**Mini camera quadcopter: product brief**

**Who and why**
- Teenagers and adults who want a first camera drone for the living room. It is a gift purchase, flown within minutes of unpacking.

**What it must do**
- Hover for 5 minutes on one charge.
- Lift at least 1.5 times its own weight on a fresh cell, so that it can flip.
- Record 640 x 480 video at 30 frames a second.
- Answer our existing 2.4 GHz handset at 25 m.
- Show body lights in a dim room.
- Switch on and off with one finger.

**Limits**
- Size: within 105 x 105 mm over the turning propellers, and 40 mm high.
- Mass: 23 g ready to fly.
- Use: indoors, on hard floors. It should survive a 1 m fall.
- Propellers: no sharp edges, and they give way when they hit something.

**Must fit**
- A microSD card, 15 x 11 x 1 mm, changed without opening the body.
- Our USB charging lead: one 3.7 V lithium polymer cell, two-pin BT2.0 plug at 2.0 mm pitch. The user swaps the battery without tools.

**Volume, cost and making**
- 100,000 a year.
- Factory cost aim: 9 US dollars with battery, without handset and card.
- We are a consumer electronics maker with plastics, tooling, printing and assembly departments. Regular suppliers cover metal parts, circuit boards, motors, batteries, rubber, foam, optics and packaging.

**Design reasoning**

**What has to be lifted**

At 23 g, lifting 1.5 times the weight means 8.6 g of thrust per rotor. I doubt that 23 g will hold with a camera, a card socket and a battery door on board, so I look for 11 to 12 g per rotor.

Geared motors with slow 55 mm propellers would hover more efficiently. Their axes must then stand more than 55 mm apart, so the craft passes 110 mm and breaks the 105 mm limit. Smaller geared propellers would fit, but still add four gear pairs to the cost. Brushless motors need a three-phase driver each; a brushed motor needs one MOSFET and a diode. The 9 dollar aim decides for brushed coreless motors, 6 x 15 mm, driving 41 mm propellers directly. Each should lift about 12 g at 27,000 rpm, an estimate still to be tested.

I set the axes on a 50 mm square. The discs miss each other by 9 mm and the craft measures 50 + 41 = 91 mm. Diagonal rotors share a hand; speeding up one diagonal against the other then gives yaw without roll.

**A cell under a board**

The cell is a 150 mAh pouch, 23 x 17 x 6.5 mm, 26 mm long with its protection board. Laid end to end with the 35 mm flight board, it would need 61 mm before the camera starts. I stack them, board above cell, in a round body 30 mm across and 54 mm long over the lens hood. The flat underside lies 3 mm above the floor, the canopy's top at 31 mm and the propeller hubs at 34.1 mm. The blade tips pass about 1.9 mm above the canopy.

The cell's top is 0.5 mm below a plastic roof, which keeps the board's pins away from the pouch and leaves room for swelling. A foam pad reaches through a window in that roof. It is 4 mm thick in a 2.9 mm gap, so it presses the cell onto the door's ribs.

**Arms that open lengthwise**

Whole tubular arms would need long side cores, and the motor leads would have to be threaded through. I split the arms along the body's middle plane instead. The upper halves belong to a frame with the motor pods and the board's deck; the lower halves belong to the belly. Both mouldings draw straight, and the leads are laid in from the open side. Two slit ribs per arm hold the 0.55 mm leads in 0.5 mm slits, clear of the seam.

An arm is 8 mm across with 0.9 mm walls. For a hard landing I take ten times the weight on one foot, 2.8 N. At 18.2 mm from the arm's root that gives 51 N mm. The upper half alone has a section modulus of 5.5 mm³, so the arm itself sees about 9 MPa, far below the yield of ABS. Its joint to the 1 mm deck is much weaker. There the belly's lower half and the canopy's rim have to hold it; this is to be worked out as well as tested, and the deck ribbed there if it is too weak.

A hook at each pod ties the halves together. It catches 0.35 mm under the belly's ring and bends over 5.5 mm. At 0.95 mm thick that is 1.5 x 0.95 x 0.35 / 5.5² = 1.6% strain, acceptable for ABS.

Each motor is pushed up into a slit sleeve, where four ribs grip it by 0.08 mm, until it meets a lip. A soft boot on its lower end is the landing foot. The boot's step lies over ledges in the belly, so the motor cannot drop out.

**Mouldings at 100,000 a year**

Thermoformed shells would need separate bosses, hooks and clips, and more handwork. Injection moulds pay for themselves at this volume and put those features in the shells. Canopy, frame, belly, door and switch knob are ABS, mostly 0.9 to 1.1 mm thick. The nose cap is PA6, for toughness in 0.7 mm walls. The light band is SAN, which passes light. The propellers are polypropylene, which bends in a collision, with edges 0.45 mm thick. The feet are TPE.

Four 1.4 x 7 mm screws from below clamp belly, frame, flight board and canopy in one stack, and hold 4.5 mm deep in the canopy's bosses. The light band snaps round the canopy. The frame's side rails then stand 0.1 mm outside its ends, so it cannot spread and come off.

**Current through small plugs**

Full throttle takes 4 x 1 A for the motors and 0.2 A for the rest. The cell gives 30 x 0.15 = 4.5 A for long, only 0.3 A above an estimate, so the full-throttle current has to be measured before the larger cell is chosen. The motors run straight from the cell through low-side MOSFETs; the slide switch, good for 0.3 A, feeds only logic, lamps and camera. When it is off, the gates are pulled low.

On a fresh cell a stalled motor can draw 4.2 V / 1.6 ohm = 2.6 A through a 2 A plug. The controller therefore stops all motors when one takes more than 1.3 A for 0.3 s. The battery plug, of the charging lead's pattern, bears 9 A.

The battery leads join outside the bay, and the joined plugs go between the door's ribs under the cell. The radio has a 31 mm wire in the tail, a quarter wave at 2.4 GHz.

**Camera, card and door**

The camera is glued into the nose cap. The shells trap the cap's collar, and two keys in the belly's rim keep the picture level. The camera board stands across the nose between ribs, and the card enters from below through an 11.8 x 1.6 mm slot with a notch for a fingernail. The camera's flex is folded, so that it can be plugged in with the cap held 15 mm ahead.

The battery door swings on two moulded pins and shuts with a U-shaped spring latch, so no tool is needed.

**Putting it together**

Door and knob go into the belly first. Motors, feet and the tested flight board go into the frame, with all leads clipped, and the frame snaps onto the belly. Camera board, nose, canopy with band, and screws follow. Propellers are pressed on next; the cell and then its joined plugs go in last. For repair, the four screws release the canopy, and a fingernail frees each pod's hook from below.

**Check against the brief**

- Size: met, 91 x 91 x 34.1 mm of the 105 x 105 x 40 allowed.
- Mass, 23 g: missed. Shells and small mouldings 7.1, frame and feet 3.5, motors 6.4, rotors 1.0, cell 4.1, boards and camera 3.8, small items 0.5 make 26.4 g; copper, leads and card bring it to about 28 g. The 5 g too much is nearly half of the 10.6 g in moulded parts, more than thinner walls can give while the arms' roots are weak. A question to the buyer before release, then: may it weigh 28 g, plus what a larger cell and a longer body add?
- Lift of 1.5 times the weight: to be tested. 4 x 12 / 28 gives 1.7 on a fresh cell, a little less with the wash on the arms. I expect about 1.4 at half charge, so flips belong early in the flight.
- Five minutes: missed, about four. The motor constant is 3.7 V / 5,236 rad/s = 0.71 mN m per ampere, so 0.35 mN m in hover takes 0.5 A, and friction about 0.2 A more. At 21,000 rpm the motor needs 21/50 x 3.7 V + 0.7 A x 1.6 ohm = 2.7 V, so the cell gives 0.7 x 2.7 / 3.7 = 0.5 A per motor. With 0.2 A for the rest, 0.15 Ah / 2.2 A = 4.1 minutes. A longer cell would need a longer body. Both must come before release: the cell has to hold more than 2.2 A x 5/60 h = 0.18 Ah, how much more is to be worked out with the added weight, and the whole must stay clearly below 4 x 12 / 1.5 = 32 g to keep its lift, as the 12 g are untested and the wash on the arms takes a share. The model doesn't have these changes yet: it still shows the 150 mAh cell and the 54 mm long body.
- Video: to be tested. The camera module gives 640 x 480 at 30 frames a second; the video processor must also record at that rate.
- Card: the slot passes its 11 x 1 mm, but its socket isn't in the model yet; changing it is to be tested.
- Charging plug: not shown. Two pins at 2.0 mm agree, but the housing's sizes are estimates and the cell carries a plug, so our lead must prove to be its counterpart.
- Finger switch: to be tested. The tab stands 1.2 mm out from the rail and slides 1.5 mm.
- Battery swap without tools: to be tested, as the latch's force, about 2.5 N, is an estimate.
- Body lights: lamps and windows are there; their brightness is to be tested.
- Range of 25 m: to be tested, once a radio that speaks our handset's protocol is chosen.
- Fall from 1 m: to be tested. The feet are meant for ordinary landings; with 3 mm of clearance, a hard fall still reaches the belly, and the arms' roots are the weak place.
- Propellers: the edges are 0.45 mm thick but square-cornered; their sharpness and how they give way are to be tested.
- Cost: not costed, which has to be done before release. Brushed motors, direct drive, snap joints and only four screws serve it.

Two electrical weak spots remain. A stalled motor overloads its plug for 0.3 s, which the plug's supplier must allow or the controller cut shorter, and four stalled together come close to the cell's 7.5 A burst limit, about 7.3 A by estimate with the cell's and leads' resistance counted. Without that resistance a fresh cell would drive 4 x 4.2 V / 1.6 ohm = 10.5 A, so the current with all four stalled is to be measured on the larger cell before release.

design.py (build123d, millimetres) builds the pieces and their assembly, and ends with product, the parts list, where each made piece names the folder of its shop programs. Its other words: bodies: what moves as one, the first standing still; joins: how the copies of a body hold; joints: a tree, each at 0 in the pose drawn; after: joints that move first; holds_by: the pair that keeps a setting, or hand, or load; lifted: off the floor for this move; stops: copies that meet at the end of a range; cables: drawn only; order: each copy with the way it comes from, and how far; show: about six seconds of the product at work; limbs: a latch, tab or flap that bends as part of its piece; yearly: how many are made in a year; spec: the ratings, loads, sizes and flows of such a product; turn: leaves its place by turning; aside: pushed off its place meanwhile; drives: what moves each axis; balances: it walks, flies, swims or balances; tolerances: datums, sizes and fits that matter, by piece. Part 1 of 2:

FILE: design.py
"""Mini camera quadcopter: a capsule body with the lens at +x, four fixed arms and four directly driven rotors."""

import functools
import math

from build123d import *


# Body. Shell pieces have their origin on the body's axis, in the plane where canopy and belly meet.
AXIS_Z = 16  # above the floor: the feet hold the belly 3 clear
BODY_R = 15
DOME_R = 17
TIP_X = 26.8
SHOULDER_R = 8
FLAT_Z = -13  # flat underside
WALL, STOUT_WALL, NOSE_WALL = 0.9, 1, 0.7  # shells; deck; nose
PLAY = 0.1  # between mouldings
DRAFT, SHUT_OFF = 1, 3  # on walls, and where steel closes on steel
SHELL_END_X = 21
LAP_H, LAP_HALF = 0.7, 9.5  # lap joint round the tail
PEEP_AT, PEEP_D = (-10.1, -8.7), 1.3  # hole over the status lamp
DOME_X = TIP_X - DOME_R

# Arms, rails and pods
ROTOR_PITCH = 50
ARM_R = 4
ARM_ANGLE = 40
ARM_BLEND = 0.5
ROOT_R = 4.8  # collar that fills the canopy's notch
ROOT_Y = 13.3  # inner end of the arms
RAIL_HALF, RAIL_IN, RAIL_OUT = 9.3, 13.9, 15.1
RAIL_H = 5.4
RAIL_LAP = 1.2  # the canopy's edge behind the rail
POD_R, POD_BORE_R = 5.35, 4.4
POD_STEPS = (4.85, 4.15, 3.4)  # radii of the concentric steps
POD_MOUTH_R = 2.8
SLEEVE_R = 4.05
GRIP_ARC, SLIT_W = 6, 0.9  # ribs in the sleeve, and the two slits that let it spring
SHOULDER_Z, POD_TOP = 4.1, 13
RING_DEPTH = 5.4  # lower ring of the pod
VENT_R, VENT_ARC = 3.95, 34
LUG_R, LUG_W, LUG_EDGE = 7.05, 7.2, 0.6  # on the lower ring; the pod's hook catches under it
HOOK_X, HOOK_W, HOOK_BARB, HOOK_ROOT = (4.5, 5.45), 3.8, 0.35, 2.2
POD_RIBS, POD_RIB_DROP, TONGUE_ARC = (55, 125, -125, -55), 0.8, 12  # ribs that centre motor, foot and lower ring
RIB, RIB_DRAFT = 0.8, 0.6
CLIP_X, CLIP_Z, CLIP_SLIT = (-8.5, -13.5), (0.9, 2.65), 0.5  # two slit ribs in each arm pinch its motor's leads
LEAD_IN = 0.4

# Light band
BAND_X, BAND_W = -1, 8
BAND_BARB = 0.4
WINDOW_Y, WINDOW = (-7, 0, 7), (6.4, 5.6)  # under the band

# Nose
RING_R, RING_X, NECK_R = (12.25, 11.55), 22, 11.2
FACE_X = 25.55
HOOD_W, HOOD_X = 16, 27
HOOD_H, HOOD_WALL = 11, 1.1
HOOD_SLOT_X, HOOD_SLOT_L = 26, 0.7
HOOD_SLOTS = ((1.75, 2.9), (5.7, 0.6))  # middle and width, on each side
COLLAR_X, COLLAR_R = 19.9, 12.2  # trapped by the shells
KEY_H = 1.2  # a key on each side of the collar lies in a notch of the belly, under the canopy's rim
LENS_HOLE_R = 1.7

# Switch knob
TAB_W, TAB_OUT = 3.8, 16.3
PLATE_W, PLATE_T = 5.7, 0.4
TAB_Z, PLATE_H, STEM_W, STEM_Z = (-1.8, 4), 3.4, 2.4, (-0.5, 3.3)
FORK_W, FORK_T, OVERTRAVEL = 7, 1.25, 0.3

# Screws and the deck that carries the flight board
SCREW_X, SCREW_Y = 12.5, 11.4
SCREW_D, SCREW_L, SCREW_HEAD = 1.4, 7, (2.7, 1.15)
PILOT_D, CLEAR_D, WELL_D, BOSS_D = 1.1, 1.7, 3, 2.9
REAR_BEAM_W = 2
DOWELS, DOWEL_D = ((-12.5, 7.6), (12.5, -7)), 1.1  # locate the board one way only

# Battery bay and door
CELL_X, CELL, CELL_HEAD = -3, (23, 17, 6.5), (3, 14, 4)  # pouch 651723, and the taped protection board on its rear end
CELL_TOP = -1.9  # it can swell by 0.5 before it meets the roof
PAD, PAD_CORNER = (10, 6, 4), 1
ROOF_Z, ROOF_HALF = -0.5, 8.6  # between the cell and the board's pins and parts
BAY_X, BAY_HALF, DOOR_GAP = (-19.2, 10), 8.9, 0.2
LEDGE_X = -17.9  # the door's rear corners shut on ledges
GUIDE_X, GUIDE_TOP = 3, -4  # ribs beside the cell
END_WALL, RAMP_TIP = (9, -6.5), (10.5, -10)  # x and z: two ramps lead the cell to the bay's front wall
GRIP_Z = -3  # two ribs on that wall take a pull on the pigtail
PAIR_X = -0.5  # where the pigtail enters its socket, which lies between the door's ribs
HINGE_X, HINGE_Z, KNUCKLE_R, HINGE_HALF = 12.3, -11.6, 1.4, 5
PIN_D, PIN_L, EAR_T = 1.5, 1.5, 1.2
DOOR_T, DOOR_RIB_Y, DOOR_RIB_END = 1.1, (3.9, 4.9), 7
LATCH_W, LATCH_T, LATCH_END_T, BARB_W = 12, 0.9, 1.3, 4.4  # both legs of the U taper toward its bend
LATCH_BEND_X, LATCH_BEND_Z, LATCH_BEND_R = -19.6, -1.9, 0.6
CATCH_X, CATCH_Z, CATCH_DEPTH = -22.6, -8.1, 0.6
DOOR_SWING, LATCH_SWING = 124, 9

# Boards
BOARD_T, CAMERA_BOARD_T = 0.6, 0.6
BOARD_HALF, BOARD_TAIL = (14.4, 13.1), (-20.5, 8.6)
WIRE_NOTCH = (7.9, 4, 2.4)  # middle, length and depth
SWITCH_EDGE_Y = -12.3  # set back for the knob's fork
MOTOR_SOCKET_X, MOTOR_SOCKET_Y = 7.6, 7.2
LINK_AT, BATTERY_AT, SWITCH_AT = (7.8, 0), (11.8, 0), (0, -10.1)
ANTENNA_AT, WIRE_HOLE_D = (-18.7, -6.6), 0.6
CAMERA_BOARD_X, CAMERA_BOARD_R, CAMERA_BOARD_HALF, CAMERA_BOARD_TOP = 16.8, 13.4, 10.8, 11.2
LINK_HOLES = ((9.4, 2.8), (9.4, 4.6), (9.4, 6.4))
FLEX_SOCKET_Z, FLEX_FOLD_Z = 8.2, -9
SLOT_TOP = -1.5  # of the belly's ribs that hold the camera board upright
CARD_SLOT, NAIL_W = (1.6, 11.8), 10.4  # passes a microSD card of 1 x 11; a notch lets a fingernail reach its ridge

# Bought units
MOTOR_D, MOTOR_L, SHAFT_D, SHAFT_OUT, MOTOR_NOSE_D = 6, 15, 0.8, 4.5, 2.2  # coreless motor 6 x 15
MOTOR_GRIP = 0.08  # interference in sleeve and foot
CAMERA_BASE, CAMERA_BARREL = (6.5, 2.3), (5.6, 2.1)
SWITCH_BODY, SWITCH_LEVER, SWITCH_TRAVEL = (6.7, 2.6, 1.4), (1.3, 1.5, 0.7), 1.5  # PCM12 slide switch
SWITCH_PEGS, SWITCH_PEG_HOLE = ((-1.5, -0.33), (1.5, -0.33)), 0.9
SMALL_PLUG = dict(pitch=1.25, ends=2.9, deep=3.4, offset=0.5, high=3.6, head=1.7)  # Hirose DF13
POWER_PLUG = dict(pitch=2, ends=4, deep=3.4, offset=0, high=6.5, head=4.5)  # BT2.0 with 1 mm pins; its housing's sizes are estimates
HEADER_HOLE_D, PIGTAIL_HOLE_D = 0.6, 1.1
PLUG_GRIP = 0.04
LEAD_D, POWER_LEAD_D = 0.55, 1  # 28 and 24 AWG with thin insulation

# Propeller
HUB_D, SPINNER_D = 3.5, 1.4
HUB_H, HUB_GAP, HUB_GRIP = 4.6, 0.5, 0.05
BLADE_Z, BLADE_PITCH, BLADE_STEEPEST, BLADE_CAMBER = 2.2, 27, 0.6, 0.18
BLADE_T, BLADE_EDGE = 0.85, 0.45
BLADE_BACK = ((0.12, 0.7), (0.42, 1), (0.85, 0.6))  # share of the chord from the leading edge, share of the arch
BLADE = (  # radius, leading edge, trailing edge
    (0.6, 1.1, -1.4), (2, 1.2, -1.7), (4, 1.5, -2.2), (6, 1.9, -2.6), (8, 2.2, -2.9), (10, 2.5, -3.1), (12, 2.7, -3.2), (14, 2.8, -3.15),
    (16, 2.7, -2.95), (18, 2.3, -2.5), (19, 1.9, -2.05), (19.8, 1.35, -1.45), (20.3, 0.8, -0.85), (20.5, 0.35, -0.35))

# Foot
FOOT_R, FOOT_NECK_R, FOOT_TIP_R, FOOT_GRIP, FOOT_STEP = 3.7, 2.9, 1.3, 2.4, 1.2
FOOT_SLOT = (2, 2.2)  # for the leads: width, and depth under the motor

# Rotors: name, side in x and y, hand (1 turns anticlockwise from above), blade angle. Diagonal rotors share a hand, so that it can yaw.
ROTORS = (("front left", 1, 1, -1, 40), ("front right", 1, -1, 1, -39), ("rear right", -1, -1, -1, 220), ("rear left", -1, 1, 1, 142))

CORNERS = [(sx, sy) for _, sx, sy, _, _ in ROTORS]
ARM_HEADINGS = [sy * (ARM_ANGLE if sx > 0 else 180 - ARM_ANGLE) for sx, sy in CORNERS]
PODS = [Location((sx * ROTOR_PITCH / 2, sy * ROTOR_PITCH / 2, 0), heading) for (sx, sy), heading in zip(CORNERS, ARM_HEADINGS)]
SCREWS = [(sx * SCREW_X, sy * SCREW_Y) for sx, sy in CORNERS]
MOTOR_SOCKETS = [Location((sx * MOTOR_SOCKET_X, sy * MOTOR_SOCKET_Y, 0), 180 if sx > 0 else 0) for sx, sy in CORNERS]
LINK_SOCKET = Location((*LINK_AT, 0), 90)
MOTOR_Z = POD_TOP - WALL
FLOOR_Z = FLAT_Z + WALL
BOARD_Z = STOUT_WALL
BOARD_TOP = BOARD_Z + BOARD_T
CAMERA_X = FACE_X - NOSE_WALL
CELL_BOTTOM = CELL_TOP - CELL[2]
PAIR_Z = FLAT_Z + DOOR_T + POWER_PLUG["deep"] / 2
BATTERY_SOCKET = Plane((PAIR_X, 0, PAIR_Z), x_dir=(0, 1, 0), z_dir=(-1, 0, 0)).location
CARD_X = CAMERA_BOARD_X - 0.75
POST_Y = (HINGE_HALF + 2 * DOOR_GAP, HINGE_HALF + 2 * DOOR_GAP + WALL)
ROOF_X = (REAR_BEAM_W / 2 - SCREW_X - WALL, END_WALL[0] + WALL / 2)
HOOK_Z = -RING_DEPTH - PLAY
LUG_X = HOOK_X[1] + 1.5 * PLAY
MOTOR_SEAT = AXIS_Z + MOTOR_Z - MOTOR_L
FORK_FLOOR = BOARD_TOP + (SWITCH_BODY[2] - SWITCH_LEVER[2]) / 2 - 3 * PLAY
FAR = 100
BELOW, ABOVE = (Align.CENTER, Align.CENTER, Align.MAX), (Align.CENTER, Align.CENTER, Align.MIN)


def lean(height, angle=DRAFT):
    return height * math.tan(math.radians(angle))


def span(x, y, z):
    """A box between pairs of coordinates."""
    (x0, x1), (y0, y1), (z0, z1) = sorted(x), sorted(y), sorted(z)
    return Solid.make_box(x1 - x0, y1 - y0, z1 - z0, Plane((x0, y0, z0)))


def turned(points, arc=360):
    """A solid of revolution about z from (radius, z) corners; a sector lies evenly about +x."""
    with BuildPart() as solid:
        with BuildSketch(Plane.XZ.rotated((0, 0, -arc / 2))):
            Polygon(*points, align=None)
        revolve(axis=Axis.Z, revolution_arc=arc)
    return solid.part


def post(x, y, z, draft=DRAFT):
    """A drafted rib that has the sizes x and y at its tip z[1] and widens toward its root z[0]."""
    more = lean(abs(z[1] - z[0]), draft)
    with BuildPart() as rib:
        for level, grown in ((z[0], more), (z[1], 0)):
            with BuildSketch(Plane.XY.offset(level)):
                with Locations((sum(x) / 2, sum(y) / 2)):
                    Rectangle(abs(x[1] - x[0]) + 2 * grown, abs(y[1] - y[0]) + 2 * grown)
        loft(ruled=True)
    return rib.part


@functools.cache
def capsule(inset=0.0):
    """The round body, so far under its skin."""
    slope = math.asin((BODY_R - SHOULDER_R) / (DOME_R - SHOULDER_R))
    shoulder_x = DOME_X + (DOME_R - SHOULDER_R) * math.cos(slope)
    blend = (DOME_X + (DOME_R - inset) * math.cos(slope), (DOME_R - inset) * math.sin(slope))
    with BuildPart() as solid:
        with BuildSketch(Plane.XY.rotated((-90, 0, 0))):
            with BuildLine():
                RadiusArc((inset - TIP_X, 0), (-blend[0], blend[1]), DOME_R - inset)
                RadiusArc((-blend[0], blend[1]), (-shoulder_x, BODY_R - inset), SHOULDER_R - inset)
                Line((-shoulder_x, BODY_R - inset), (shoulder_x, BODY_R - inset))
                RadiusArc((shoulder_x, BODY_R - inset), blend, SHOULDER_R - inset)
                RadiusArc(blend, (TIP_X - inset, 0), DOME_R - inset)
                Line((TIP_X - inset, 0), (inset - TIP_X, 0))
            make_face()
        revolve(axis=Axis.X)
    return solid.part


@functools.cache
def hull(inset=0.0):
    """The capsule with its flat underside."""
    return capsule(inset) & span((-FAR, FAR), (-FAR, FAR), (FLAT_Z + inset, FAR))


@functools.cache
def rods(radius, inner_y=ROOT_Y - 3):
    """Four rods along the arms, from the pods' axes inward to a distance from the middle plane."""
    with BuildPart() as solid:
        with Locations(*PODS):
            Cylinder(radius, ROTOR_PITCH * 0.6, rotation=(0, -90, 0), align=ABOVE)
        Box(FAR, 2 * inner_y, FAR, mode=Mode.SUBTRACT)
    return solid.part


@functools.cache
def skin():
    """Body and arms as one solid, with the blend at each arm's root."""
    with BuildPart() as solid:
        add(hull())
        add(rods(ARM_R))
        roots = [e for e in solid.edges() if e.geom_type not in (GeomType.LINE, GeomType.CIRCLE) and ROOT_Y < abs((e @ 0.5).Y) < RAIL_OUT]
        fillet(roots, ARM_BLEND)
    return solid.part


def shell_end():
    """What is cut from the front of both shells to take the nose; its face leans back for draft."""
    with BuildPart() as solid:
        with BuildSketch(Plane.XZ):
            Polygon((SHELL_END_X, 0), (SHELL_END_X - lean(BODY_R, 0.6), -BODY_R), (FAR, -BODY_R), (FAR, BODY_R), (SHELL_END_X - lean(BODY_R, 0.6), BODY_R), align=None)
        extrude(amount=BODY_R, both=True)
    return solid.part


def lap(outer, top):
    """A strip round the tail's rim, inside the skin by `outer`."""
    with BuildPart() as strip:
        with Locations((-DOME_X, 0, 0)):
            Cylinder(DOME_R - outer, top, align=ABOVE)
            Cylinder(DOME_R - WALL - (outer < WALL / 2), top, align=ABOVE, mode=Mode.SUBTRACT)
        add(span((-FAR, -SHELL_END_X), (-LAP_HALF - top + LAP_H, LAP_HALF + top - LAP_H), (0, top)), mode=Mode.INTERSECT)
    return strip.part


def sleeve_x(radii, width):
    """A ring about the body's axis under the light band."""
    with BuildPart() as ring:
        with BuildSketch(Plane.XY.rotated((-90, 0, 0))):
            with Locations((BAND_X, sum(radii) / 2)):
                Rectangle(width, abs(radii[1] - radii[0]))
        revolve(axis=Axis.X)
    return ring.part


def board_ribs(y, z, lead_in):
    """Two ribs with the camera board's slot between them; it opens as a funnel at their tips."""
    middle, half, thick = CAMERA_BOARD_X + CAMERA_BOARD_T / 2, CAMERA_BOARD_T / 2 + 1.5 * PLAY, lead_in + 0.4
    deep = math.copysign(0.6, z[0] - z[1])
    with BuildPart() as ribs:
        add([post((middle + side * half, middle + side * (half + thick)), y, z, RIB_DRAFT) for side in (1, -1)])
        with BuildSketch(Plane.XZ):
            with Locations((middle, z[1])):
                Polygon((-half - lead_in, 0), (half + lead_in, 0), (half - PLAY / 2, deep), (PLAY / 2 - half, deep), align=None)
        extrude(amount=FAR, both=True, mode=Mode.SUBTRACT)
    return ribs.solids()


def canopy_notches():
    """Openings in the canopy's rim for the arms, the rails and the band's barbs."""
    notches = [rods(ROOT_R + PLAY / 2)]
    for side in (1, -1):
        notches.append(post((-RAIL_HALF - PLAY, RAIL_HALF + PLAY), (side * (ROOT_Y - 1), side * (BODY_R + 1)), (-1, RAIL_H - RAIL_LAP), SHUT_OFF))
        notches.append(post((BAND_X - BAND_W / 2 - PLAY, BAND_X + BAND_W / 2 + PLAY), (side * (ROOT_Y - 2), side * (BODY_R + 1)), (-1, RAIL_H), SHUT_OFF))
    return notches


def band_bed():
    """The sunk wall under the light band."""
    return sleeve_x((BODY_R - 2 * WALL - PLAY / 2, BODY_R - WALL / 2), BAND_W + 2 * WALL + 2 * PLAY) & span((-FAR, FAR), (-FAR, FAR), (RAIL_H, FAR))


def make_canopy():
    with BuildPart() as canopy:
        add(capsule())
        add(capsule(WALL), mode=Mode.SUBTRACT)
        split(bisect_by=Plane.XY, keep=Keep.TOP)
        add(shell_end(), mode=Mode.SUBTRACT)
        add(lap(WALL / 2 - PLAY / 2, LAP_H + PLAY), mode=Mode.SUBTRACT)
        add(band_bed())
        add(sleeve_x((BODY_R - WALL - PLAY / 2, BODY_R + 1), BAND_W + 2 * PLAY), mode=Mode.SUBTRACT)
        add(canopy_notches(), mode=Mode.SUBTRACT)
        with Locations((0, RAIL_IN - PLAY / 2 + 1, 0), (0, PLAY / 2 - RAIL_IN - 1, 0)):  # flats behind the rails
            Box(2 * (RAIL_HALF + PLAY), 2, RAIL_H + 1, align=ABOVE, mode=Mode.SUBTRACT)
        with BuildSketch():  # the lamps shine through these
            with Locations(*[(BAND_X, y) for y in WINDOW_Y]):
                RectangleRounded(*WINDOW, 1)
            with Locations(PEEP_AT):
                Circle(PEEP_D / 2)
        extrude(amount=BODY_R + 1, mode=Mode.SUBTRACT)
        boss = turned([(0, BOARD_TOP), (BOSS_D / 2, BOARD_TOP), (BOSS_D / 2 + lean(BODY_R - BOARD_TOP, 0.7), BODY_R), (0, BODY_R)])
        for inside in [Pos(*at) * boss for at in SCREWS] + list(board_ribs((-2, 2), (BODY_R, CAMERA_BOARD_TOP - 0.8), 0.5)):
            add(inside & capsule(WALL / 2))
        add(span((CAMERA_BOARD_X - 0.3, CAMERA_BOARD_X + CAMERA_BOARD_T + 0.3), (-RIB / 2, RIB / 2), (CAMERA_BOARD_TOP + 2 * PLAY, BODY_R)) & capsule(WALL / 2))
        pilot = turned([(0, BOARD_TOP), (PILOT_D / 2 + 0.2, BOARD_TOP), (PILOT_D / 2, BOARD_TOP + 0.3), (PILOT_D / 2 - lean(BODY_R - BOARD_TOP, 0.55), BODY_R), (0, BODY_R)])
        add([Pos(*at) * pilot & capsule(WALL + PLAY) for at in SCREWS], mode=Mode.SUBTRACT)  # cored down to the wall, so that the skin does not sink
    return canopy.part


def make_light_band():
    """A frosted arch over the body lamps. Its barbs hook under the canopy, and the rails keep them there."""
    bed_y = math.sqrt((BODY_R - WALL - PLAY / 2) ** 2 - RAIL_H**2)
    barb_top, end_y = RAIL_H - PLAY / 2, RAIL_IN - PLAY / 2
    crown = lean(BAND_W / 2, 0.6)
    with BuildPart() as band:
        with BuildSketch(Plane.XY.rotated((-90, 0, 0))):
            with Locations((BAND_X, BODY_R)):
                Polygon((-BAND_W / 2, -crown), (-BAND_W / 2, crown - WALL), (0, -WALL), (BAND_W / 2, crown - WALL), (BAND_W / 2, -crown), (0, 0), align=None)
        revolve(axis=Axis.X)
        add(span((-FAR, FAR), (-end_y, end_y), (barb_top - RIB, FAR)), mode=Mode.INTERSECT)
        with BuildSketch(Plane.YZ.offset(BAND_X)):  # barbs
            Polygon((bed_y - BAND_BARB, barb_top), (bed_y - BAND_BARB, barb_top - 0.2), (bed_y + 0.2, barb_top - RIB), (end_y - 0.2, barb_top - RIB), (end_y - 0.2, barb_top), align=None)
            mirror(about=Plane.YZ)
        extrude(amount=BAND_W / 2 - 1, both=True)
    return band.part


def pod_room():
    """The hollow of a pod's upper half: the barrel, and the sleeve whose straight ribs grip the motor"""
    bore, grip = MOTOR_D / 2 + PLAY / 2, (MOTOR_D - MOTOR_GRIP) / 2
    wide = bore + lean(MOTOR_Z - SHOULDER_Z, 0.8)
    rib = turned([(grip, MOTOR_Z), (grip, SHOULDER_Z + 1.4), (wide + 0.1, SHOULDER_Z + 0.6), (wide + 0.1, MOTOR_Z)], GRIP_ARC)
    with BuildPart() as room:
        add(turned([(0, 0), (POD_BORE_R + 0.05, 0), (POD_BORE_R, SHOULDER_Z), (wide + 0.3, SHOULDER_Z), (wide, SHOULDER_Z + 0.4), (bore, MOTOR_Z), (0, MOTOR_Z)]))
        add([Rot(0, 0, angle) * rib for angle in POD_RIBS], mode=Mode.SUBTRACT)
    return room.part


def sleeve_slits():
    """Both slits of a sleeve; they open into its vents"""
    return post((-SLIT_W / 2, SLIT_W / 2), (PLAY - VENT_R, VENT_R - PLAY), (SHOULDER_Z - PLAY, MOTOR_Z - 0.7), SHUT_OFF)


def hook_width():
    """The wedge that gives a pod's hook its drafted sides."""
    with BuildPart() as wedge:
        with BuildSketch(Plane.YZ):
            corners = [(HOOK_W / 2 - lean(abs(z), SHUT_OFF), z) for z in (2 * HOOK_Z, 0, 2 * HOOK_ROOT)]
            Polygon(*corners, *[(-y, z) for y, z in reversed(corners)], align=None)
        extrude(amount=LUG_R)
    return wedge.part


def pod_hook():
    """It ties the two halves of an arm together at the pod; a fingernail frees it from below"""
    (inner, outer), tip = HOOK_X, HOOK_Z - 1.6
    barb = LUG_X + HOOK_BARB
    with BuildPart() as hook:
        with BuildSketch(Plane.XZ):
            Polygon((inner, HOOK_ROOT), (inner, 0), (inner + lean(-tip, 0.7), tip), (outer - 0.1, tip), (barb, HOOK_Z - 0.4), (barb, HOOK_Z), (outer + lean(-HOOK_Z, 0.7), HOOK_Z), (outer, 0),
                    (outer - 0.05, HOOK_ROOT - 0.4), (POD_R - 0.2, HOOK_ROOT), align=None)
        extrude(amount=HOOK_W, both=True)
        add(hook_width(), mode=Mode.INTERSECT)
    return hook.part


def knob_notch(z):
    """The way for the knob's stem, in the underside of the right rail and in the belly's rim"""
    half = (STEM_W + SWITCH_TRAVEL) / 2 + OVERTRAVEL
    return post((-half, half), (-RAIL_OUT - PLAY, -RAIL_IN + PLAY), z, SHUT_OFF)


def rail_notch():
    return knob_notch((-1, STEM_Z[1] + 2 * PLAY))


def rim_notches():
    """Notches in the belly's rim for the switch knob and the nose cap's keys"""
    keys = [post((COLLAR_X - 1.5 * PLAY, SHELL_END_X + PLAY), (side * (COLLAR_R - 1.5), side * (BODY_R - 1)), (1, -KEY_H - PLAY / 2), SHUT_OFF) for side in (1, -1)]
    return [knob_notch((1, STEM_Z[0] - PLAY)), *keys]


def lead_clip():
    """A rib across an arm's hollow. The motor's leads are pushed into its slit, which keeps them above the seam"""
    (mouth, top), half = CLIP_Z, CLIP_SLIT / 2
    with BuildPart() as clip:
        with BuildSketch(Plane.YZ):
            Circle(ARM_R - WALL / 2)
            with Locations((0, mouth)):
                Rectangle(2 * ARM_R, ARM_R, align=(Align.CENTER, Align.MIN), mode=Mode.INTERSECT)
            edge = [(half + LEAD_IN, mouth), (half, mouth + LEAD_IN), (half, top)]
            Polygon(*edge, *[(-y, z) for y, z in reversed(edge)], align=None, mode=Mode.SUBTRACT)
        extrude(amount=RIB / 2, both=True)
    return clip.part


def cell_box():
    """The bay's roof with a window for the pad, its front wall with the ramps, and the posts that close the door's pin seats"""
    (wall_x, wall_z), (tip_x, tip_z) = END_WALL, RAMP_TIP
    with BuildPart() as box:
        add(post((wall_x, wall_x + WALL), (-sum(POST_Y) / 2, sum(POST_Y) / 2), (0, wall_z), RIB_DRAFT))
        for side in (1, -1):
            y = [side * v for v in POST_Y]
            add(post((wall_x, HINGE_X), y, (0, tip_z), RIB_DRAFT))
            add(post((HINGE_X - WALL, HINGE_X + WALL), y, (0, HINGE_Z + PIN_D / 2 + 1.5 * PLAY), RIB_DRAFT))
            grip_y = POWER_LEAD_D - PLAY / 2
            add(span((wall_x + WALL / 2, BATTERY_AT[0] + POWER_LEAD_D), (side * grip_y, side * (grip_y + RIB)), (0, GRIP_Z)))
        with BuildSketch(Plane.XZ):
            Polygon((wall_x - 2 * PLAY, wall_z), (wall_x - 2 * PLAY, tip_z), RAMP_TIP, align=None)
        extrude(amount=BODY_R, both=True, mode=Mode.SUBTRACT)
        with BuildSketch(Plane.XY.offset(ROOF_Z)):
            with Locations((sum(ROOF_X) / 2, 0)):
                Rectangle(ROOF_X[1] - ROOF_X[0], 2 * ROOF_HALF)
            with Locations((CELL_X, 0)):
                RectangleRounded(PAD[0] + 1, PAD[1] + 1, PAD_CORNER + 0.5, mode=Mode.SUBTRACT)
        extrude(amount=-WALL)
        add(span((ROOF_X[0], ROOF_X[0] + WALL), (-ROOF_HALF - 2 * PLAY, ROOF_HALF + 2 * PLAY), (0, ROOF_Z - WALL)))  # it hangs on the rear beam
    return box.part


def between_arms():
    """The room between the arms' inner ends, which lean outward"""
    with BuildPart() as room:
        with BuildSketch(Plane.YZ):
            top = ROOT_Y + lean(BODY_R, SHUT_OFF)
            Polygon((-ROOT_Y, 0), (ROOT_Y, 0), (top, BODY_R), (-top, BODY_R), align=None)
        extrude(amount=FAR, both=True)
    return room.part


def make_frame():
    """The upper halves of the arms with their pods, the side rails, the deck and the roof of the battery bay, in one moulding."""
    step, collar, rim = POD_STEPS
    z = SHOULDER_Z
    pod = turned([(0, 0), (POD_R, 0), (POD_R - lean(z), z + 0.2), (step, z + 0.6), (step - 0.03, z + 0.85), (POD_BORE_R + 0.1, z + 1.2), (collar + 0.05, z + 1.2), (collar, z + 1.7),
                  (SLEEVE_R, z + 1.9), (SLEEVE_R - lean(POD_TOP - z - 2.5), POD_TOP - 0.6), (rim + 0.03, POD_TOP - 0.25), (rim, POD_TOP), (0, POD_TOP)])
    mouth = turned([(0, MOTOR_Z), (POD_MOUTH_R - 0.45, MOTOR_Z), (POD_MOUTH_R - 0.4, MOTOR_Z + 0.45), (POD_MOUTH_R, POD_TOP), (0, POD_TOP)])
    with BuildPart() as vent:
        with BuildSketch(Plane.XY.offset(z)):
            Circle(POD_BORE_R - 0.02)
            Circle(VENT_R, mode=Mode.SUBTRACT)
            Polygon((0, 0), (POD_R, -lean(POD_R, VENT_ARC / 2)), (POD_R, lean(POD_R, VENT_ARC / 2)), align=None, mode=Mode.INTERSECT)
        extrude(amount=POD_TOP - z, taper=-DRAFT)
    upper_rib = post((FOOT_R + 0.15, POD_BORE_R + 0.3), (-STOUT_WALL / 2, STOUT_WALL / 2), (z + 0.2, 0))
    tongue = turned([(FOOT_R + 0.2, 0), (POD_BORE_R - PLAY / 2, 0), (POD_BORE_R - PLAY / 2, 0.3 - POD_RIB_DROP), (POD_BORE_R - 0.3, -POD_RIB_DROP), (FOOT_R + 0.2, -POD_RIB_DROP)], TONGUE_ARC)
    with BuildPart() as rail:
        with BuildSketch():
            with Locations((0, (RAIL_IN + RAIL_OUT) / 2)):
                RectangleRounded(2 * RAIL_HALF, RAIL_OUT - RAIL_IN, 0.5)
        extrude(amount=RAIL_H, taper=0.6)
        fillet(rail.edges().group_by(Axis.Z)[-1], 0.35)
    with BuildPart() as deck:
        with BuildSketch():
            with Locations((-SCREW_X, 0)):
                Rectangle(REAR_BEAM_W, 2 * SCREW_Y)
            for side in (1, -1):
                with Locations((SCREW_X, side * (HINGE_HALF + SCREW_Y) / 2)):
                    Rectangle(3.2, SCREW_Y - HINGE_HALF)
                with Locations((END_WALL[0], side * sum(POST_Y) / 2)):
                    Rectangle(HINGE_X - END_WALL[0], WALL, align=(Align.MIN, Align.CENTER))
            for sx, sy in CORNERS:
                corners = [(SCREW_X - 1.9, SCREW_Y - 2), (SCREW_X + 2.6, SCREW_Y - 2), (SCREW_X + 5.6, ROOT_Y - 0.3), (SCREW_X + 5.6, ROOT_Y + 0.1), (SCREW_X - 1.9, ROOT_Y + 0.1)]
                Polygon(*[(sx * x, sy * y) for x, y in corners[:: sx * sy]], align=None)
        extrude(amount=BOARD_Z)
    with BuildPart() as frame:
        add(skin() & rods(ROOT_R))
        split(bisect_by=Plane.XY, keep=Keep.TOP)
        add(between_arms(), mode=Mode.SUBTRACT)
        Box(FORK_W + SWITCH_TRAVEL + 3 * OVERTRAVEL, (RAIL_IN + RAIL_OUT) / 2, RAIL_H, align=(Align.CENTER, Align.MAX, Align.MIN), mode=Mode.SUBTRACT)  # room for the knob's fork
        add([rail.part, Rot(0, 0, 180) * rail.part, deck.part])
        with Locations(*PODS):
            add([pod, pod_hook()])
        add(rods(ARM_R - WALL, ROOT_Y - 0.3), mode=Mode.SUBTRACT)
        with Locations(*PODS):
            add([pod_room(), sleeve_slits(), mouth, Rot(0, 0, 90) * vent.part, Rot(0, 0, -90) * vent.part], mode=Mode.SUBTRACT)
            add([Rot(0, 0, angle) * rib for angle in POD_RIBS for rib in (upper_rib, tongue)])
            add([Pos(x, 0, 0) * lead_clip() for x in CLIP_X])
        add(rail_notch(), mode=Mode.SUBTRACT)
        add(cell_box())
        with Locations(*[(*at, BOARD_Z) for at in DOWELS]):
            add(turned([(0, 0), (DOWEL_D / 2, 0), (DOWEL_D / 2, BOARD_T), (DOWEL_D / 2 - 0.25, BOARD_T + 0.4), (0, BOARD_T + 0.4)]))
        with Locations(*SCREWS):
            Cylinder(CLEAR_D / 2, BOARD_Z, align=ABOVE, mode=Mode.SUBTRACT)
    return frame.part


def bay_outline(gap):
    """The door's opening, smaller all round by gap, and if there is a gap by DOOR_GAP more at the bay's front and rear ends, without the latch's notch."""
    with BuildSketch(Plane.XY.offset(FLAT_Z - 1)) as outline:
        with Locations((sum(BAY_X) / 2, 0)):
            RectangleRounded(BAY_X[1] - BAY_X[0] - 2 * gap - (gap > 0) * DOOR_GAP * 2, 2 * (BAY_HALF - gap), 1.2 - gap)
        with Locations((HINGE_X + KNUCKLE_R + DOOR_GAP - gap, 0)):
            Rectangle(HINGE_X, 2 * (HINGE_HALF + DOOR_GAP - gap), align=(Align.MAX, Align.CENTER))
    return outline.sketch


def door_opening():
    """The way through the belly; at the rear it ends under the ledges."""
    with BuildPart() as opening:
        extrude(bay_outline(0), amount=-FLAT_Z + CATCH_Z + 1.5)
        add(span((-FAR, LEDGE_X), (-FAR, FAR), (-FAR, 0)) & hull(DOOR_T), mode=Mode.SUBTRACT)
    return opening.part


def screw_well():
    return turned([(0, -BODY_R), (WELL_D / 2 + lean(BODY_R - WALL, 0.6), -BODY_R), (WELL_D / 2, -WALL), (0, -WALL)])


def ring_room():
    """The hollow of a pod's lower ring, with the way for the hook."""
    with BuildPart() as room:
        add(turned([(0, 0), (0, -RING_DEPTH), (POD_BORE_R - 0.02, -RING_DEPTH), (POD_BORE_R + 0.05, 0)]))
        add(post((POD_BORE_R - 1, LUG_X), (-HOOK_W / 2 - PLAY, HOOK_W / 2 + PLAY), (0, -RING_DEPTH)))
    return room.part


def pin_seats():
    """The groove in which the door's pins lie."""
    with BuildPart() as groove:
        with BuildSketch(Plane.XZ):
            with Locations((HINGE_X, HINGE_Z + 1)):
                SlotCenterToCenter(2, PIN_D + 1.5 * PLAY, rotation=90)
        extrude(amount=HINGE_HALF + PIN_L + DOOR_GAP, both=True)
    return groove.part


def make_belly():
    """The lower shell, with the lower halves of the arms, the pods' rings and the battery bay"""
    ring = turned([(0, 0), (0, -RING_DEPTH), (POD_R - 0.5, -RING_DEPTH), (POD_R - lean(RING_DEPTH), 0.5 - RING_DEPTH), (POD_R, 0)])
    boss_r = WELL_D / 2 + RIB
    boss = turned([(0, 0), (0, -BODY_R), (boss_r + lean(BODY_R, 0.6), -BODY_R), (boss_r, 0)])
    with BuildPart() as lug:
        with BuildSketch():
            Circle(LUG_R)
            Rectangle(LUG_R, LUG_W, align=(Align.MIN, Align.CENTER), mode=Mode.INTERSECT)
        extrude(amount=-RING_DEPTH, taper=DRAFT)
        fillet(lug.edges().group_by(Axis.Z)[-1].filter_by(GeomType.CIRCLE), LUG_EDGE)
    ledge = span((FOOT_NECK_R + 2 * PLAY, POD_BORE_R + 0.2), (-STOUT_WALL / 2, STOUT_WALL / 2), (-RING_DEPTH, MOTOR_SEAT - FOOT_STEP - AXIS_Z - PLAY))
    inside = [Pos(*at) * boss for at in SCREWS]
    for side in (1, -1):
        inside += board_ribs((side * (CAMERA_BOARD_HALF - 1.2), side * BODY_R), (-BODY_R, SLOT_TOP), 0.3)
        inside.append(post((GUIDE_X - RIB / 2, GUIDE_X + RIB / 2 - PLAY), (side * (BAY_HALF + 0.2), side * BODY_R), (-BODY_R, GUIDE_TOP), RIB_DRAFT))
        inside.append(span((HINGE_X - PIN_D / 2 - WALL, HINGE_X + PIN_D / 2 + WALL), (side * (HINGE_HALF + DOOR_GAP), side * (HINGE_HALF + PIN_L + WALL)), (FLAT_Z, HINGE_Z + 0.3)))
    inside.append(span((CATCH_X - 2, CATCH_X + 1), (-LATCH_W / 2, LATCH_W / 2), (FLAT_Z, CATCH_Z)))
    door_ledge = span((BAY_X[0] - WALL, LEDGE_X), (-BAY_HALF - WALL, BAY_HALF + WALL), (FLAT_Z, CATCH_Z + 1)) - hull(DOOR_T + WALL)
    inside.append(door_ledge)
    with BuildPart() as belly:
        add(skin())
        split(bisect_by=Plane.XY, keep=Keep.BOTTOM)
        with Locations(*PODS):
            add([ring, lug.part])
        add([hull(WALL), shell_end()], mode=Mode.SUBTRACT)
        add(rods(ARM_R - WALL), mode=Mode.SUBTRACT)
        with Locations(*PODS):
            add(ring_room(), mode=Mode.SUBTRACT)
            add([Rot(0, 0, angle) * ledge for angle in POD_RIBS])  # under the foot, so that neither it nor the motor can drop out
        add(lap(WALL / 2, LAP_H))
        for feature in inside:
            add(feature & hull(WALL / 2))
        with Locations(*SCREWS):
            add(screw_well(), mode=Mode.SUBTRACT)
            Cylinder(CLEAR_D / 2, WALL, align=BELOW, mode=Mode.SUBTRACT)
        add(door_opening(), mode=Mode.SUBTRACT)
        add(span((CATCH_X, LEDGE_X + 1), (-LATCH_W / 2 - DOOR_GAP, LATCH_W / 2 + DOOR_GAP), (FLAT_Z - 1, CATCH_Z + 1)), mode=Mode.SUBTRACT)
        add([pin_seats(), *rim_notches()], mode=Mode.SUBTRACT)
        with BuildSketch(Plane.XY.offset(FLAT_Z)):  # slot for a microSD card
            with Locations((CARD_X, 0)):
                RectangleRounded(*CARD_SLOT, 0.4)
                Rectangle(CARD_X - HINGE_X, NAIL_W, align=(Align.MAX, Align.CENTER))
        extrude(amount=2 * WALL, mode=Mode.SUBTRACT)
    return belly.part


def latch_line(share):
    """Corners across the door's U-shaped latch: share 0 is the inside of the U, 1 its outside."""
    r = LATCH_BEND_R + share * LATCH_T
    root, tab_x = (LATCH_BEND_X + LATCH_BEND_R + 0.2 + share * LATCH_END_T, FLAT_Z), CATCH_X + DOOR_GAP + (1 - share) * LATCH_END_T
    return root, (LATCH_BEND_X + r, LATCH_BEND_Z), (LATCH_BEND_X, LATCH_BEND_Z + r), (LATCH_BEND_X - r, LATCH_BEND_Z), (tab_x, CATCH_Z + PLAY / 2), (tab_x, FLAT_Z + 0.7)


def latch_width():
    """The wedge that gives the latch its drafted sides."""
    with BuildPart() as wedge:
        with BuildSketch(Plane.YZ.offset(-TIP_X)):
            with Locations((0, FLAT_Z)):
                Trapezoid(LATCH_W, -FLAT_Z, 90 - SHUT_OFF, align=(Align.CENTER, Align.MIN))
        extrude(amount=TIP_X)
    return wedge.part


def make_battery_door():
    """A piece of the belly's skin on two pins, with a spring latch. Two ribs stiffen it, carry the cell and keep it off the plugs"""
    inner, outer = latch_line(0), latch_line(1)
    barb_x = CATCH_X - CATCH_DEPTH
    with BuildPart() as latch:
        with BuildSketch(Plane.XZ):
            with BuildLine():
                for root, rise, crown, fall, knee, tip in (inner, outer):
                    Line(root, rise)
                    ThreePointArc(rise, crown, fall)
                    Polyline(fall, knee, tip)
                Line(inner[0], outer[0])
                Line(inner[-1], outer[-1])
            make_face()
        extrude(amount=LATCH_W, both=True)
        add(latch_width(), mode=Mode.INTERSECT)
        with BuildSketch(Plane.XZ):  # barb: a lead-in on top, and a face that follows the latch's swing
            Polygon((barb_x, CATCH_Z + 0.45), (CATCH_X + DOOR_GAP, CATCH_Z), (CATCH_X + 0.7, CATCH_Z), (CATCH_X + 1.4, CATCH_Z + 4.2), (barb_x, CATCH_Z + 0.9), align=None)
        extrude(amount=BARB_W / 2, both=True)
    with BuildPart() as rib:
        add(post((LEDGE_X - LATCH_T / 2, HINGE_X), DOOR_RIB_Y, (FLOOR_Z - WALL / 2, CELL_BOTTOM), RIB_DRAFT))
        fillet(rib.edges().filter_by(Axis.X).group_by(Axis.Z)[-1], 0.25)
        with BuildSketch(Plane.XZ):
            Polygon((DOOR_RIB_END, CELL_BOTTOM), (HINGE_X + 1, HINGE_Z + 0.6), (HINGE_X + 1, CELL_BOTTOM), align=None)
        extrude(amount=BODY_R, both=True, mode=Mode.SUBTRACT)
        mirror(about=Plane.XZ)
    with BuildPart() as door:
        add(hull())
        add(hull(DOOR_T), mode=Mode.SUBTRACT)
        extrude(bay_outline(DOOR_GAP), amount=5, mode=Mode.INTERSECT)
        add(span((HINGE_X, FAR), (-FAR, FAR), (-FAR, FAR)), mode=Mode.SUBTRACT)
        add([latch.part, rib.part])
        with Locations((HINGE_X, 0, HINGE_Z)):
            Cylinder(KNUCKLE_R, 2 * HINGE_HALF, rotation=(90, 0, 0))
            Cylinder(PIN_D / 2, 2 * (HINGE_HALF + PIN_L), rotation=(90, 0, 0))
        add(span((0, FAR), (EAR_T - HINGE_HALF, HINGE_HALF - EAR_T), (HINGE_Z, 0)), mode=Mode.SUBTRACT)
    return door.part


def nose_room():
    """The hollow of the nose cap."""
    bore = NECK_R - NOSE_WALL - 0.3
    with BuildPart() as room:
        with BuildSketch(Plane.XY.rotated((-90, 0, 0))):
            with BuildLine():
                r = DOME_R - NOSE_WALL
                start, end = (DOME_X + math.sqrt(r**2 - bore**2), bore), (CAMERA_X, math.sqrt(r**2 - (CAMERA_X - DOME_X) ** 2))
                Polyline(end, (CAMERA_X, 0), (COLLAR_X, 0), (COLLAR_X, bore + 0.8), (SHELL_END_X, bore + 0.1), start)
                RadiusArc(start, end, r)
            make_face()
        revolve(axis=Axis.X)
    return room.part


def hood_room():
    with BuildPart() as room:
        with BuildSketch(Plane.YZ.offset(FACE_X)):
            SlotOverall(HOOD_W - 2 * HOOD_WALL, HOOD_H - 2 * HOOD_WALL)
        extrude(amount=HOOD_X - FACE_X)
    return room.part


def make_nose_cap():
    """The stepped front of the body with its slotted lens hood."""
    back = SHELL_END_X + PLAY / 2
    neck_x = DOME_X + math.sqrt(DOME_R**2 - NECK_R**2)
    face_r = math.sqrt(DOME_R**2 - (FACE_X - DOME_X) ** 2)
    pocket = CAMERA_BASE[0] + 2 * PLAY
    with BuildPart() as hood:
        with BuildSketch(Plane.YZ.offset(CAMERA_X - 0.5)):
            SlotOverall(HOOD_W, HOOD_H)
        extrude(amount=HOOD_X - CAMERA_X + 0.5)
        fillet(hood.faces().sort_by(Axis.X)[-1].edges(), 0.6)
    with BuildPart() as cap:
        with Locations((COLLAR_X, 0, 0)):  # collar
            Cylinder(COLLAR_R, back - COLLAR_X, rotation=(0, 90, 0), align=ABOVE)
        add(hull(WALL + 1.5 * PLAY), mode=Mode.INTERSECT)
        add(span((COLLAR_X, SHELL_END_X), (-BODY_R, BODY_R), (-KEY_H, 0)) & hull(PLAY))  # the keys hold the camera level
        with BuildSketch(Plane.XY.rotated((-90, 0, 0))):
            with BuildLine():
                Polyline((FACE_X, face_r), (FACE_X, 0), (back, 0), (back, RING_R[0]), (RING_X, RING_R[1]), (RING_X, NECK_R), (neck_x, NECK_R))
                RadiusArc((neck_x, NECK_R), (FACE_X, face_r), DOME_R)
            make_face()
        revolve(axis=Axis.X)
        add(hood.part)
        add([nose_room(), hood_room()], mode=Mode.SUBTRACT)
        with BuildSketch():
            for middle, width in HOOD_SLOTS:
                with Locations((HOOD_SLOT_X, middle), (HOOD_SLOT_X, -middle)):
                    Rectangle(HOOD_SLOT_L, width)
        extrude(amount=HOOD_H, both=True, mode=Mode.SUBTRACT)
        with BuildSketch(Plane.YZ.offset(CAMERA_X)):  # pocket for the camera
            RectangleRounded(pocket + 2 * NOSE_WALL, pocket + 2 * NOSE_WALL, NOSE_WALL)
            Rectangle(pocket, pocket, mode=Mode.SUBTRACT)
        extrude(amount=-CAMERA_BARREL[1] - WALL)
        with Locations(Plane.YZ.offset(CAMERA_X)):  # lens opening and its bezel
            add(turned([(0, NOSE_WALL), (LENS_HOLE_R + 2, NOSE_WALL), (LENS_HOLE_R + 1.9, NOSE_WALL + PLAY), (0, NOSE_WALL + PLAY)]))
            add(turned([(0, 0), (LENS_HOLE_R + PLAY, 0), (LENS_HOLE_R + PLAY, 0.5), (LENS_HOLE_R + 1, NOSE_WALL + PLAY), (0, NOSE_WALL + PLAY)]), mode=Mode.SUBTRACT)
    return cap.part


def make_switch_knob():
    """Drawn at the rear end of its travel, which is off. It sits astride the belly's rim, and a push on the tab goes into the rail."""
    lever_x, plate_y, fork_y = -SWITCH_TRAVEL / 2, -RAIL_OUT - PLAY, -RAIL_IN + 1.5 * PLAY
    lever_tip = SWITCH_AT[1] - 0.3 - SWITCH_BODY[1] / 2 - SWITCH_LEVER[1]
    (foot, top), fork_top, half = TAB_Z, STEM_Z[1], SWITCH_LEVER[0] / 2 + PLAY
    with BuildPart() as knob:
        with BuildSketch(Plane.XY.offset(foot)):
            with Locations((0, plate_y)):
                RectangleRounded(TAB_W, TAB_OUT + plate_y, 0.2, align=(Align.CENTER, Align.MAX))
        extrude(amount=top - foot)
        with Locations((0, plate_y, top)):
            Box(PLATE_W, PLATE_T, PLATE_H, align=(Align.CENTER, Align.MAX, Align.MAX))
        for width, low in ((FORK_W, PLAY), (STEM_W, foot)):  # fork, and its tongue behind the belly's wall
            with Locations((lever_x, fork_y, low)):
                Box(width, FORK_T, fork_top - low, align=(Align.CENTER, Align.MIN, Align.MIN))
        with BuildSketch(Plane.YZ):  # lead-in for the rail
            Polygon((fork_y, fork_top - LEAD_IN), (fork_y + 0.2, fork_top), (fork_y + 0.2, top), (plate_y - 0.15, top), (plate_y, top - LEAD_IN), (plate_y, fork_top - LEAD_IN), align=None)
        extrude(amount=FORK_W, both=True, mode=Mode.SUBTRACT)
        add(span((lever_x - STEM_W / 2, lever_x + STEM_W / 2), (plate_y, fork_y + FORK_T / 2), STEM_Z))  # stem
        with BuildSketch(Plane.XZ.offset(3 * PLAY - lever_tip)):  # pocket for the lever, with its lead-in
            edge = [(half, FORK_FLOOR), (half, fork_top - LEAD_IN), (half + LEAD_IN, fork_top)]
            with Locations((lever_x, 0)):
                Polygon(*edge, *[(-x, z) for x, z in reversed(edge)], align=None)
        extrude(amount=-FORK_T, mode=Mode.SUBTRACT)
    return knob.part


def blade_slope(radius):
    return min(BLADE_PITCH / (2 * math.pi * radius), BLADE_STEEPEST)


def make_propeller_ccw():
    """Two cambered blades of even pitch; the origin is the hub's underside."""
    with BuildPart() as blade:
        for radius, lead, trail in BLADE:
            slope = blade_slope(radius)
            share_of_full = min(1, (lead - trail) / 3)
            arch, camber = (BLADE_T - BLADE_EDGE) * math.hypot(1, slope) * share_of_full, BLADE_CAMBER * share_of_full
            stations = [(lead + share * (trail - lead), height) for share, height in ((0, 0), *BLADE_BACK, (1, 0))]
            back = [(y, BLADE_Z + slope * y + BLADE_EDGE / 2 + height * (arch + camber)) for y, height in stations]
            face = [(y, BLADE_Z + slope * y - BLADE_EDGE / 2 + height * camber) for y, height in stations]
            with BuildSketch(Plane.YZ.offset(radius)):
                with BuildLine():
                    Spline(*back)
                    Line(back[-1], face[-1])
                    Spline(*reversed(face))
                    Line(face[0], back[0])
                make_face()
        loft()
    with BuildPart() as propeller:
        with BuildSketch(Plane.XZ):
            with BuildLine():
                nose = (SPINNER_D / 2, HUB_H - 0.3)
                Polyline(nose, (SPINNER_D / 2 - 0.1, HUB_H), (0, HUB_H), (0, 0), (HUB_D / 2, 0), (HUB_D / 2, HUB_H - 1.1))
                TangentArc((HUB_D / 2, HUB_H - 1.1), (HUB_D / 2 - 0.8, nose[1]), tangent=(0, 1))
                Line((HUB_D / 2 - 0.8, nose[1]), nose)
            make_face()
        revolve(axis=Axis.Z)
        with PolarLocations(0, 2):
            add(blade.part)
        bore, depth = (SHAFT_D - HUB_GRIP) / 2, SHAFT_OUT - WALL - HUB_GAP
        add(turned([(0, 0), (bore + 0.25, 0), (bore, 0.3), (bore, depth), (0, depth)]), mode=Mode.SUBTRACT)
    return propeller.part


def make_propeller_cw():
    with BuildPart() as propeller:
        add(make_propeller_ccw())
        mirror(about=Plane.XZ, mode=Mode.REPLACE)
    return propeller.part


def foot_room():
    """The foot's hollow, and the slot for the motor's leads."""
    bore, top, neck = (MOTOR_D - MOTOR_GRIP) / 2, MOTOR_SEAT + FOOT_GRIP, FOOT_NECK_R - 0.75
    hollow = turned([(0, 1.2), (FOOT_TIP_R - 0.55, 1.2), (neck, MOTOR_SEAT - FOOT_STEP), (bore - 0.45, MOTOR_SEAT), (bore, MOTOR_SEAT), (bore, top - 0.4), (bore + 0.25, top), (0, top)])
    return hollow + post((-FOOT_R - 1, -1), (-FOOT_SLOT[0] / 2, FOOT_SLOT[0] / 2), (top, MOTOR_SEAT - FOOT_SLOT[1] + 0.1), SHUT_OFF)


def make_foot():
    """A soft boot on the motor's lower end, whose step lies over the belly's ledges; the origin is on the floor"""
    step, top = MOTOR_SEAT - FOOT_STEP, MOTOR_SEAT + FOOT_GRIP
    with BuildPart() as foot:
        with BuildSketch(Plane.XZ):
            with BuildLine():
                Polyline((0, 0), (FOOT_TIP_R, 0), (FOOT_NECK_R, step), (FOOT_R - lean(top - step), step), (FOOT_R, top), (0, top), close=True)
            make_face()
            fillet(vertices().group_by(Axis.Y)[0].sort_by(Axis.X)[-1], 0.7)
        revolve(axis=Axis.Z)
        add(foot_room(), mode=Mode.SUBTRACT)
    return foot.part


def make_cell_pad():
    """Self-adhesive foam, drawn at its free thickness"""
    with BuildPart() as pad:
        with BuildSketch():
            RectangleRounded(PAD[0], PAD[1], PAD_CORNER)
        extrude(amount=PAD[2])
    return pad.part


def pin_row(count, pitch):
    return [((k - (count - 1) / 2) * pitch, 0) for k in range(count)]


def flight_outline():
    with BuildSketch() as outline:
        Rectangle(2 * BOARD_HALF[0], 2 * BOARD_HALF[1])
        Rectangle(-BOARD_TAIL[0], 2 * BOARD_TAIL[1], align=(Align.MAX, Align.CENTER))
        with Locations(*[(sx * WIRE_NOTCH[0], sy * BOARD_HALF[1]) for sx, sy in CORNERS]):
            Rectangle(WIRE_NOTCH[1], 2 * WIRE_NOTCH[2], mode=Mode.SUBTRACT)
        with Locations((0, SWITCH_EDGE_Y)):
            Rectangle(2 * WIRE_NOTCH[0], WIRE_NOTCH[2], align=(Align.CENTER, Align.MAX), mode=Mode.SUBTRACT)
        fillet(outline.vertices().filter_by(lambda v: abs(v.Y - SWITCH_EDGE_Y) > PLAY), 1)
    return outline.sketch

def make_flight_board():
    """Controller, motion sensor, radio, four motor switches and the lamps"""
    with BuildPart() as board:
        extrude(flight_outline(), amount=BOARD_T)
        with Locations(*SCREWS):
            Hole(CLEAR_D / 2)
        with Locations(*DOWELS):
            Hole(DOWEL_D / 2 + PLAY)
        with Locations(SWITCH_AT), Locations(*SWITCH_PEGS):
            Hole(SWITCH_PEG_HOLE / 2)
        for places, count in ((MOTOR_SOCKETS, 2), ([LINK_SOCKET], 3)):
            with Locations(*places), Locations(*pin_row(count, SMALL_PLUG["pitch"])):
                Hole(HEADER_HOLE_D / 2)
        with Locations(BATTERY_AT), GridLocations(0, POWER_PLUG["pitch"], 1, 2):
            Hole(PIGTAIL_HOLE_D / 2)
        with Locations(ANTENNA_AT):
            Hole(WIRE_HOLE_D / 2)
    return board.part


def camera_outline():
    with BuildSketch() as outline:
        Circle(CAMERA_BOARD_R)
        with Locations((0, FLOOR_Z)):
            Rectangle(2 * CAMERA_BOARD_HALF, CAMERA_BOARD_TOP - FLOOR_Z, align=(Align.CENTER, Align.MIN), mode=Mode.INTERSECT)
    return outline.sketch


def make_camera_board():
    """Video processor, flex socket and card socket; it stands across the nose"""
    with BuildPart() as board:
        extrude(camera_outline(), amount=CAMERA_BOARD_T)
        with Locations(*LINK_HOLES):
            Hole(WIRE_HOLE_D / 2)
    return board.part


def make_motor_can():
    with BuildPart() as can:
        Cylinder(MOTOR_D / 2, MOTOR_L, align=BELOW)
        fillet(can.edges().group_by(Axis.Z)[-1], 0.4)
        Cylinder(MOTOR_NOSE_D / 2, 0.5, align=ABOVE)  # front bush
        with Locations((0, 0, -MOTOR_L)):
            Cylinder(MOTOR_D / 2 - 0.5, 0.8, mode=Mode.SUBTRACT)  # the brush cap lies inside the rim
        with PolarLocations(MOTOR_D * 0.3, 3, 90):
            Hole(0.35, 0.6)
        with Locations((0, 0, 0.5)):
            Hole(SHAFT_D / 2 + 0.03, MOTOR_L - 1.5)
    return can.part


def make_motor_shaft():
    with BuildPart() as shaft:
        with Locations((0, 0, SHAFT_OUT)):
            Cylinder(SHAFT_D / 2, SHAFT_OUT + MOTOR_L - 3, align=BELOW)
        chamfer(shaft.edges().group_by(Axis.Z)[-1], 0.1)
    return shaft.part


def make_camera():
    """It looks along +z; the origin is the front of the lens barrel."""
    with BuildPart() as camera:
        Cylinder(CAMERA_BARREL[0] / 2, CAMERA_BARREL[1], align=BELOW)
        with Locations((0, 0, -CAMERA_BARREL[1])):
            Box(CAMERA_BASE[0], CAMERA_BASE[0], CAMERA_BASE[1], align=BELOW)
        Cylinder(LENS_HOLE_R - 0.05, 0.6, align=ABOVE)
        fillet(camera.edges().group_by(Axis.Z)[-1], 0.3)
        with Locations((0, 0, 1.6)):
            Sphere(1.3, mode=Mode.SUBTRACT)
    return camera.part


def make_cell():
    """The origin is the middle of the pouch's upper face."""
    with BuildPart() as head:
        with Locations((1 - CELL[0] / 2, 0, 0)):
            Box(CELL_HEAD[0] + 1, *CELL_HEAD[1:], align=(Align.MAX, Align.CENTER, Align.MAX))
        fillet(head.edges().filter_by(Axis.X), 1.5)
        fillet(head.faces().sort_by(Axis.X)[0].edges(), 0.8)
    with BuildPart() as cell:
        Box(*CELL, align=BELOW)
        fillet(cell.edges().filter_by(Axis.X), 2)
        fillet(cell.faces().filter_by(Axis.X).edges(), 0.8)
        add(head.part)
    return cell.part


def make_switch_body():
    length, deep, high = SWITCH_BODY
    with BuildPart() as body:
        with Locations((0, -0.3, 0)):
            Box(length, deep, high, align=ABOVE)
        with Locations((0, -0.3 - deep / 2, high / 2)):
            Box(SWITCH_LEVER[0] + SWITCH_TRAVEL, deep, SWITCH_LEVER[2] + 0.06, mode=Mode.SUBTRACT)
            with Locations((0, 0.9, 0)):
                Box(SWITCH_LEVER[0] + SWITCH_TRAVEL + 1, 0.8, SWITCH_LEVER[2] + 0.06, mode=Mode.SUBTRACT)
        with Locations(*SWITCH_PEGS):
            Cylinder(SWITCH_PEG_HOLE / 2 - 0.07, 0.5, align=BELOW)
    return body.part


def make_switch_lever():
    width, out, thick = SWITCH_LEVER
    with BuildPart() as lever:
        with Locations((-SWITCH_TRAVEL / 2, -0.3 - SWITCH_BODY[1] / 2, SWITCH_BODY[2] / 2)):
            with Locations((0, (0.9 - out) / 2, 0)):
                Box(width, out + 0.9, thick)
            with Locations((0, 0.9, 0)):
                Box(width + 0.9, 0.74, thick)
    return lever.part


def shroud(count, pitch, ends, deep, offset, high, head):
    """A socket's housing on z = 0, with the origin amid its pins."""
    length = (count - 1) * pitch + ends
    with BuildPart() as housing:
        with Locations((0, offset, 0)):
            Box(length, deep, high, align=ABOVE)
        add(plug(count, pitch, ends - PLUG_GRIP, deep - PLUG_GRIP, offset, high, head), mode=Mode.SUBTRACT)
    return housing.part


def header(count):
    with BuildPart() as socket:
        add(shroud(count, **SMALL_PLUG))
        with Locations(*pin_row(count, SMALL_PLUG["pitch"])):
            Cylinder(HEADER_HOLE_D / 2 - PLAY, BOARD_T + 1, align=BELOW)
    return socket.part


def plug(count, pitch, ends, deep, offset, high, head):
    """The keyed housing, where it sits in its header."""
    length = (count - 1) * pitch + ends
    with BuildPart() as housing:
        with Locations((0, offset, high)):
            Box(length - 0.9, deep - 0.9, high - 1, align=BELOW)
            Box(length, deep, head, align=ABOVE)
            with Locations((0, deep / 2 - 0.3, 0)):
                Box(pitch * 0.7, 0.6, high - 1.6, align=BELOW)  # key
        with Locations((0, 0, high + head)), Locations(*pin_row(count, pitch)):
            Box(pitch * 0.65, pitch * 0.65, 0.6, align=BELOW, mode=Mode.SUBTRACT)
    return housing.part


def make_motor_socket():
    return header(2)


def make_motor_plug():
    return plug(2, **SMALL_PLUG)


def make_link_socket():
    return header(3)


def make_link_plug():
    return plug(3, **SMALL_PLUG)


def make_battery_socket():
    """It hangs on the flight board's pigtail."""
    with BuildPart() as socket:
        add(shroud(2, **POWER_PLUG))
        with Locations(*pin_row(2, POWER_PLUG["pitch"])):
            Cylinder(PIGTAIL_HOLE_D / 2, 0.6, align=ABOVE, mode=Mode.SUBTRACT)
    return socket.part


def make_battery_plug():
    return plug(2, **POWER_PLUG)


def make_screw():
    with BuildPart() as screw:
        add(turned([(0, 0), (0, -SCREW_L), (0.15, -SCREW_L), (SCREW_D / 2, 1.1 - SCREW_L), (SCREW_D / 2, 0)]))
        Cylinder(SCREW_HEAD[0] / 2, SCREW_HEAD[1], align=ABOVE)
        fillet(screw.edges().group_by(Axis.Z)[-1], 0.5)
        with Locations((0, 0, SCREW_HEAD[1])):
            Box(1.4, 0.35, 0.6, align=BELOW, mode=Mode.SUBTRACT)
            Box(0.35, 1.4, 0.6, align=BELOW, mode=Mode.SUBTRACT)
    return screw.part


BODY = Pos(0, 0, AXIS_Z)
ON_BOARD, UNDER_BOARD = BODY * Pos(0, 0, BOARD_TOP), BODY * Pos(0, 0, BOARD_Z)
ACROSS = BODY * Plane.YZ.location
MOTORS = [BODY * pod * Pos(0, 0, MOTOR_Z) for pod in PODS]
HUBS = [BODY * Location((*tuple(pod.position)[:2], POD_TOP + HUB_GAP), rotor[4]) for pod, rotor in zip(PODS, ROTORS)]

UP, DOWN, AHEAD, ASTERN = [0, 0, 1], [0, 0, -1], [1, 0, 0], [-1, 0, 0]


def way(place, point, heading):
    """A point of a cable and its heading there, given in the coordinates of a place."""
    origin = place.position
    return ["airframe", list((place * Pos(*point)).position), list(((place * Pos(*heading)).position - origin).normalized())]
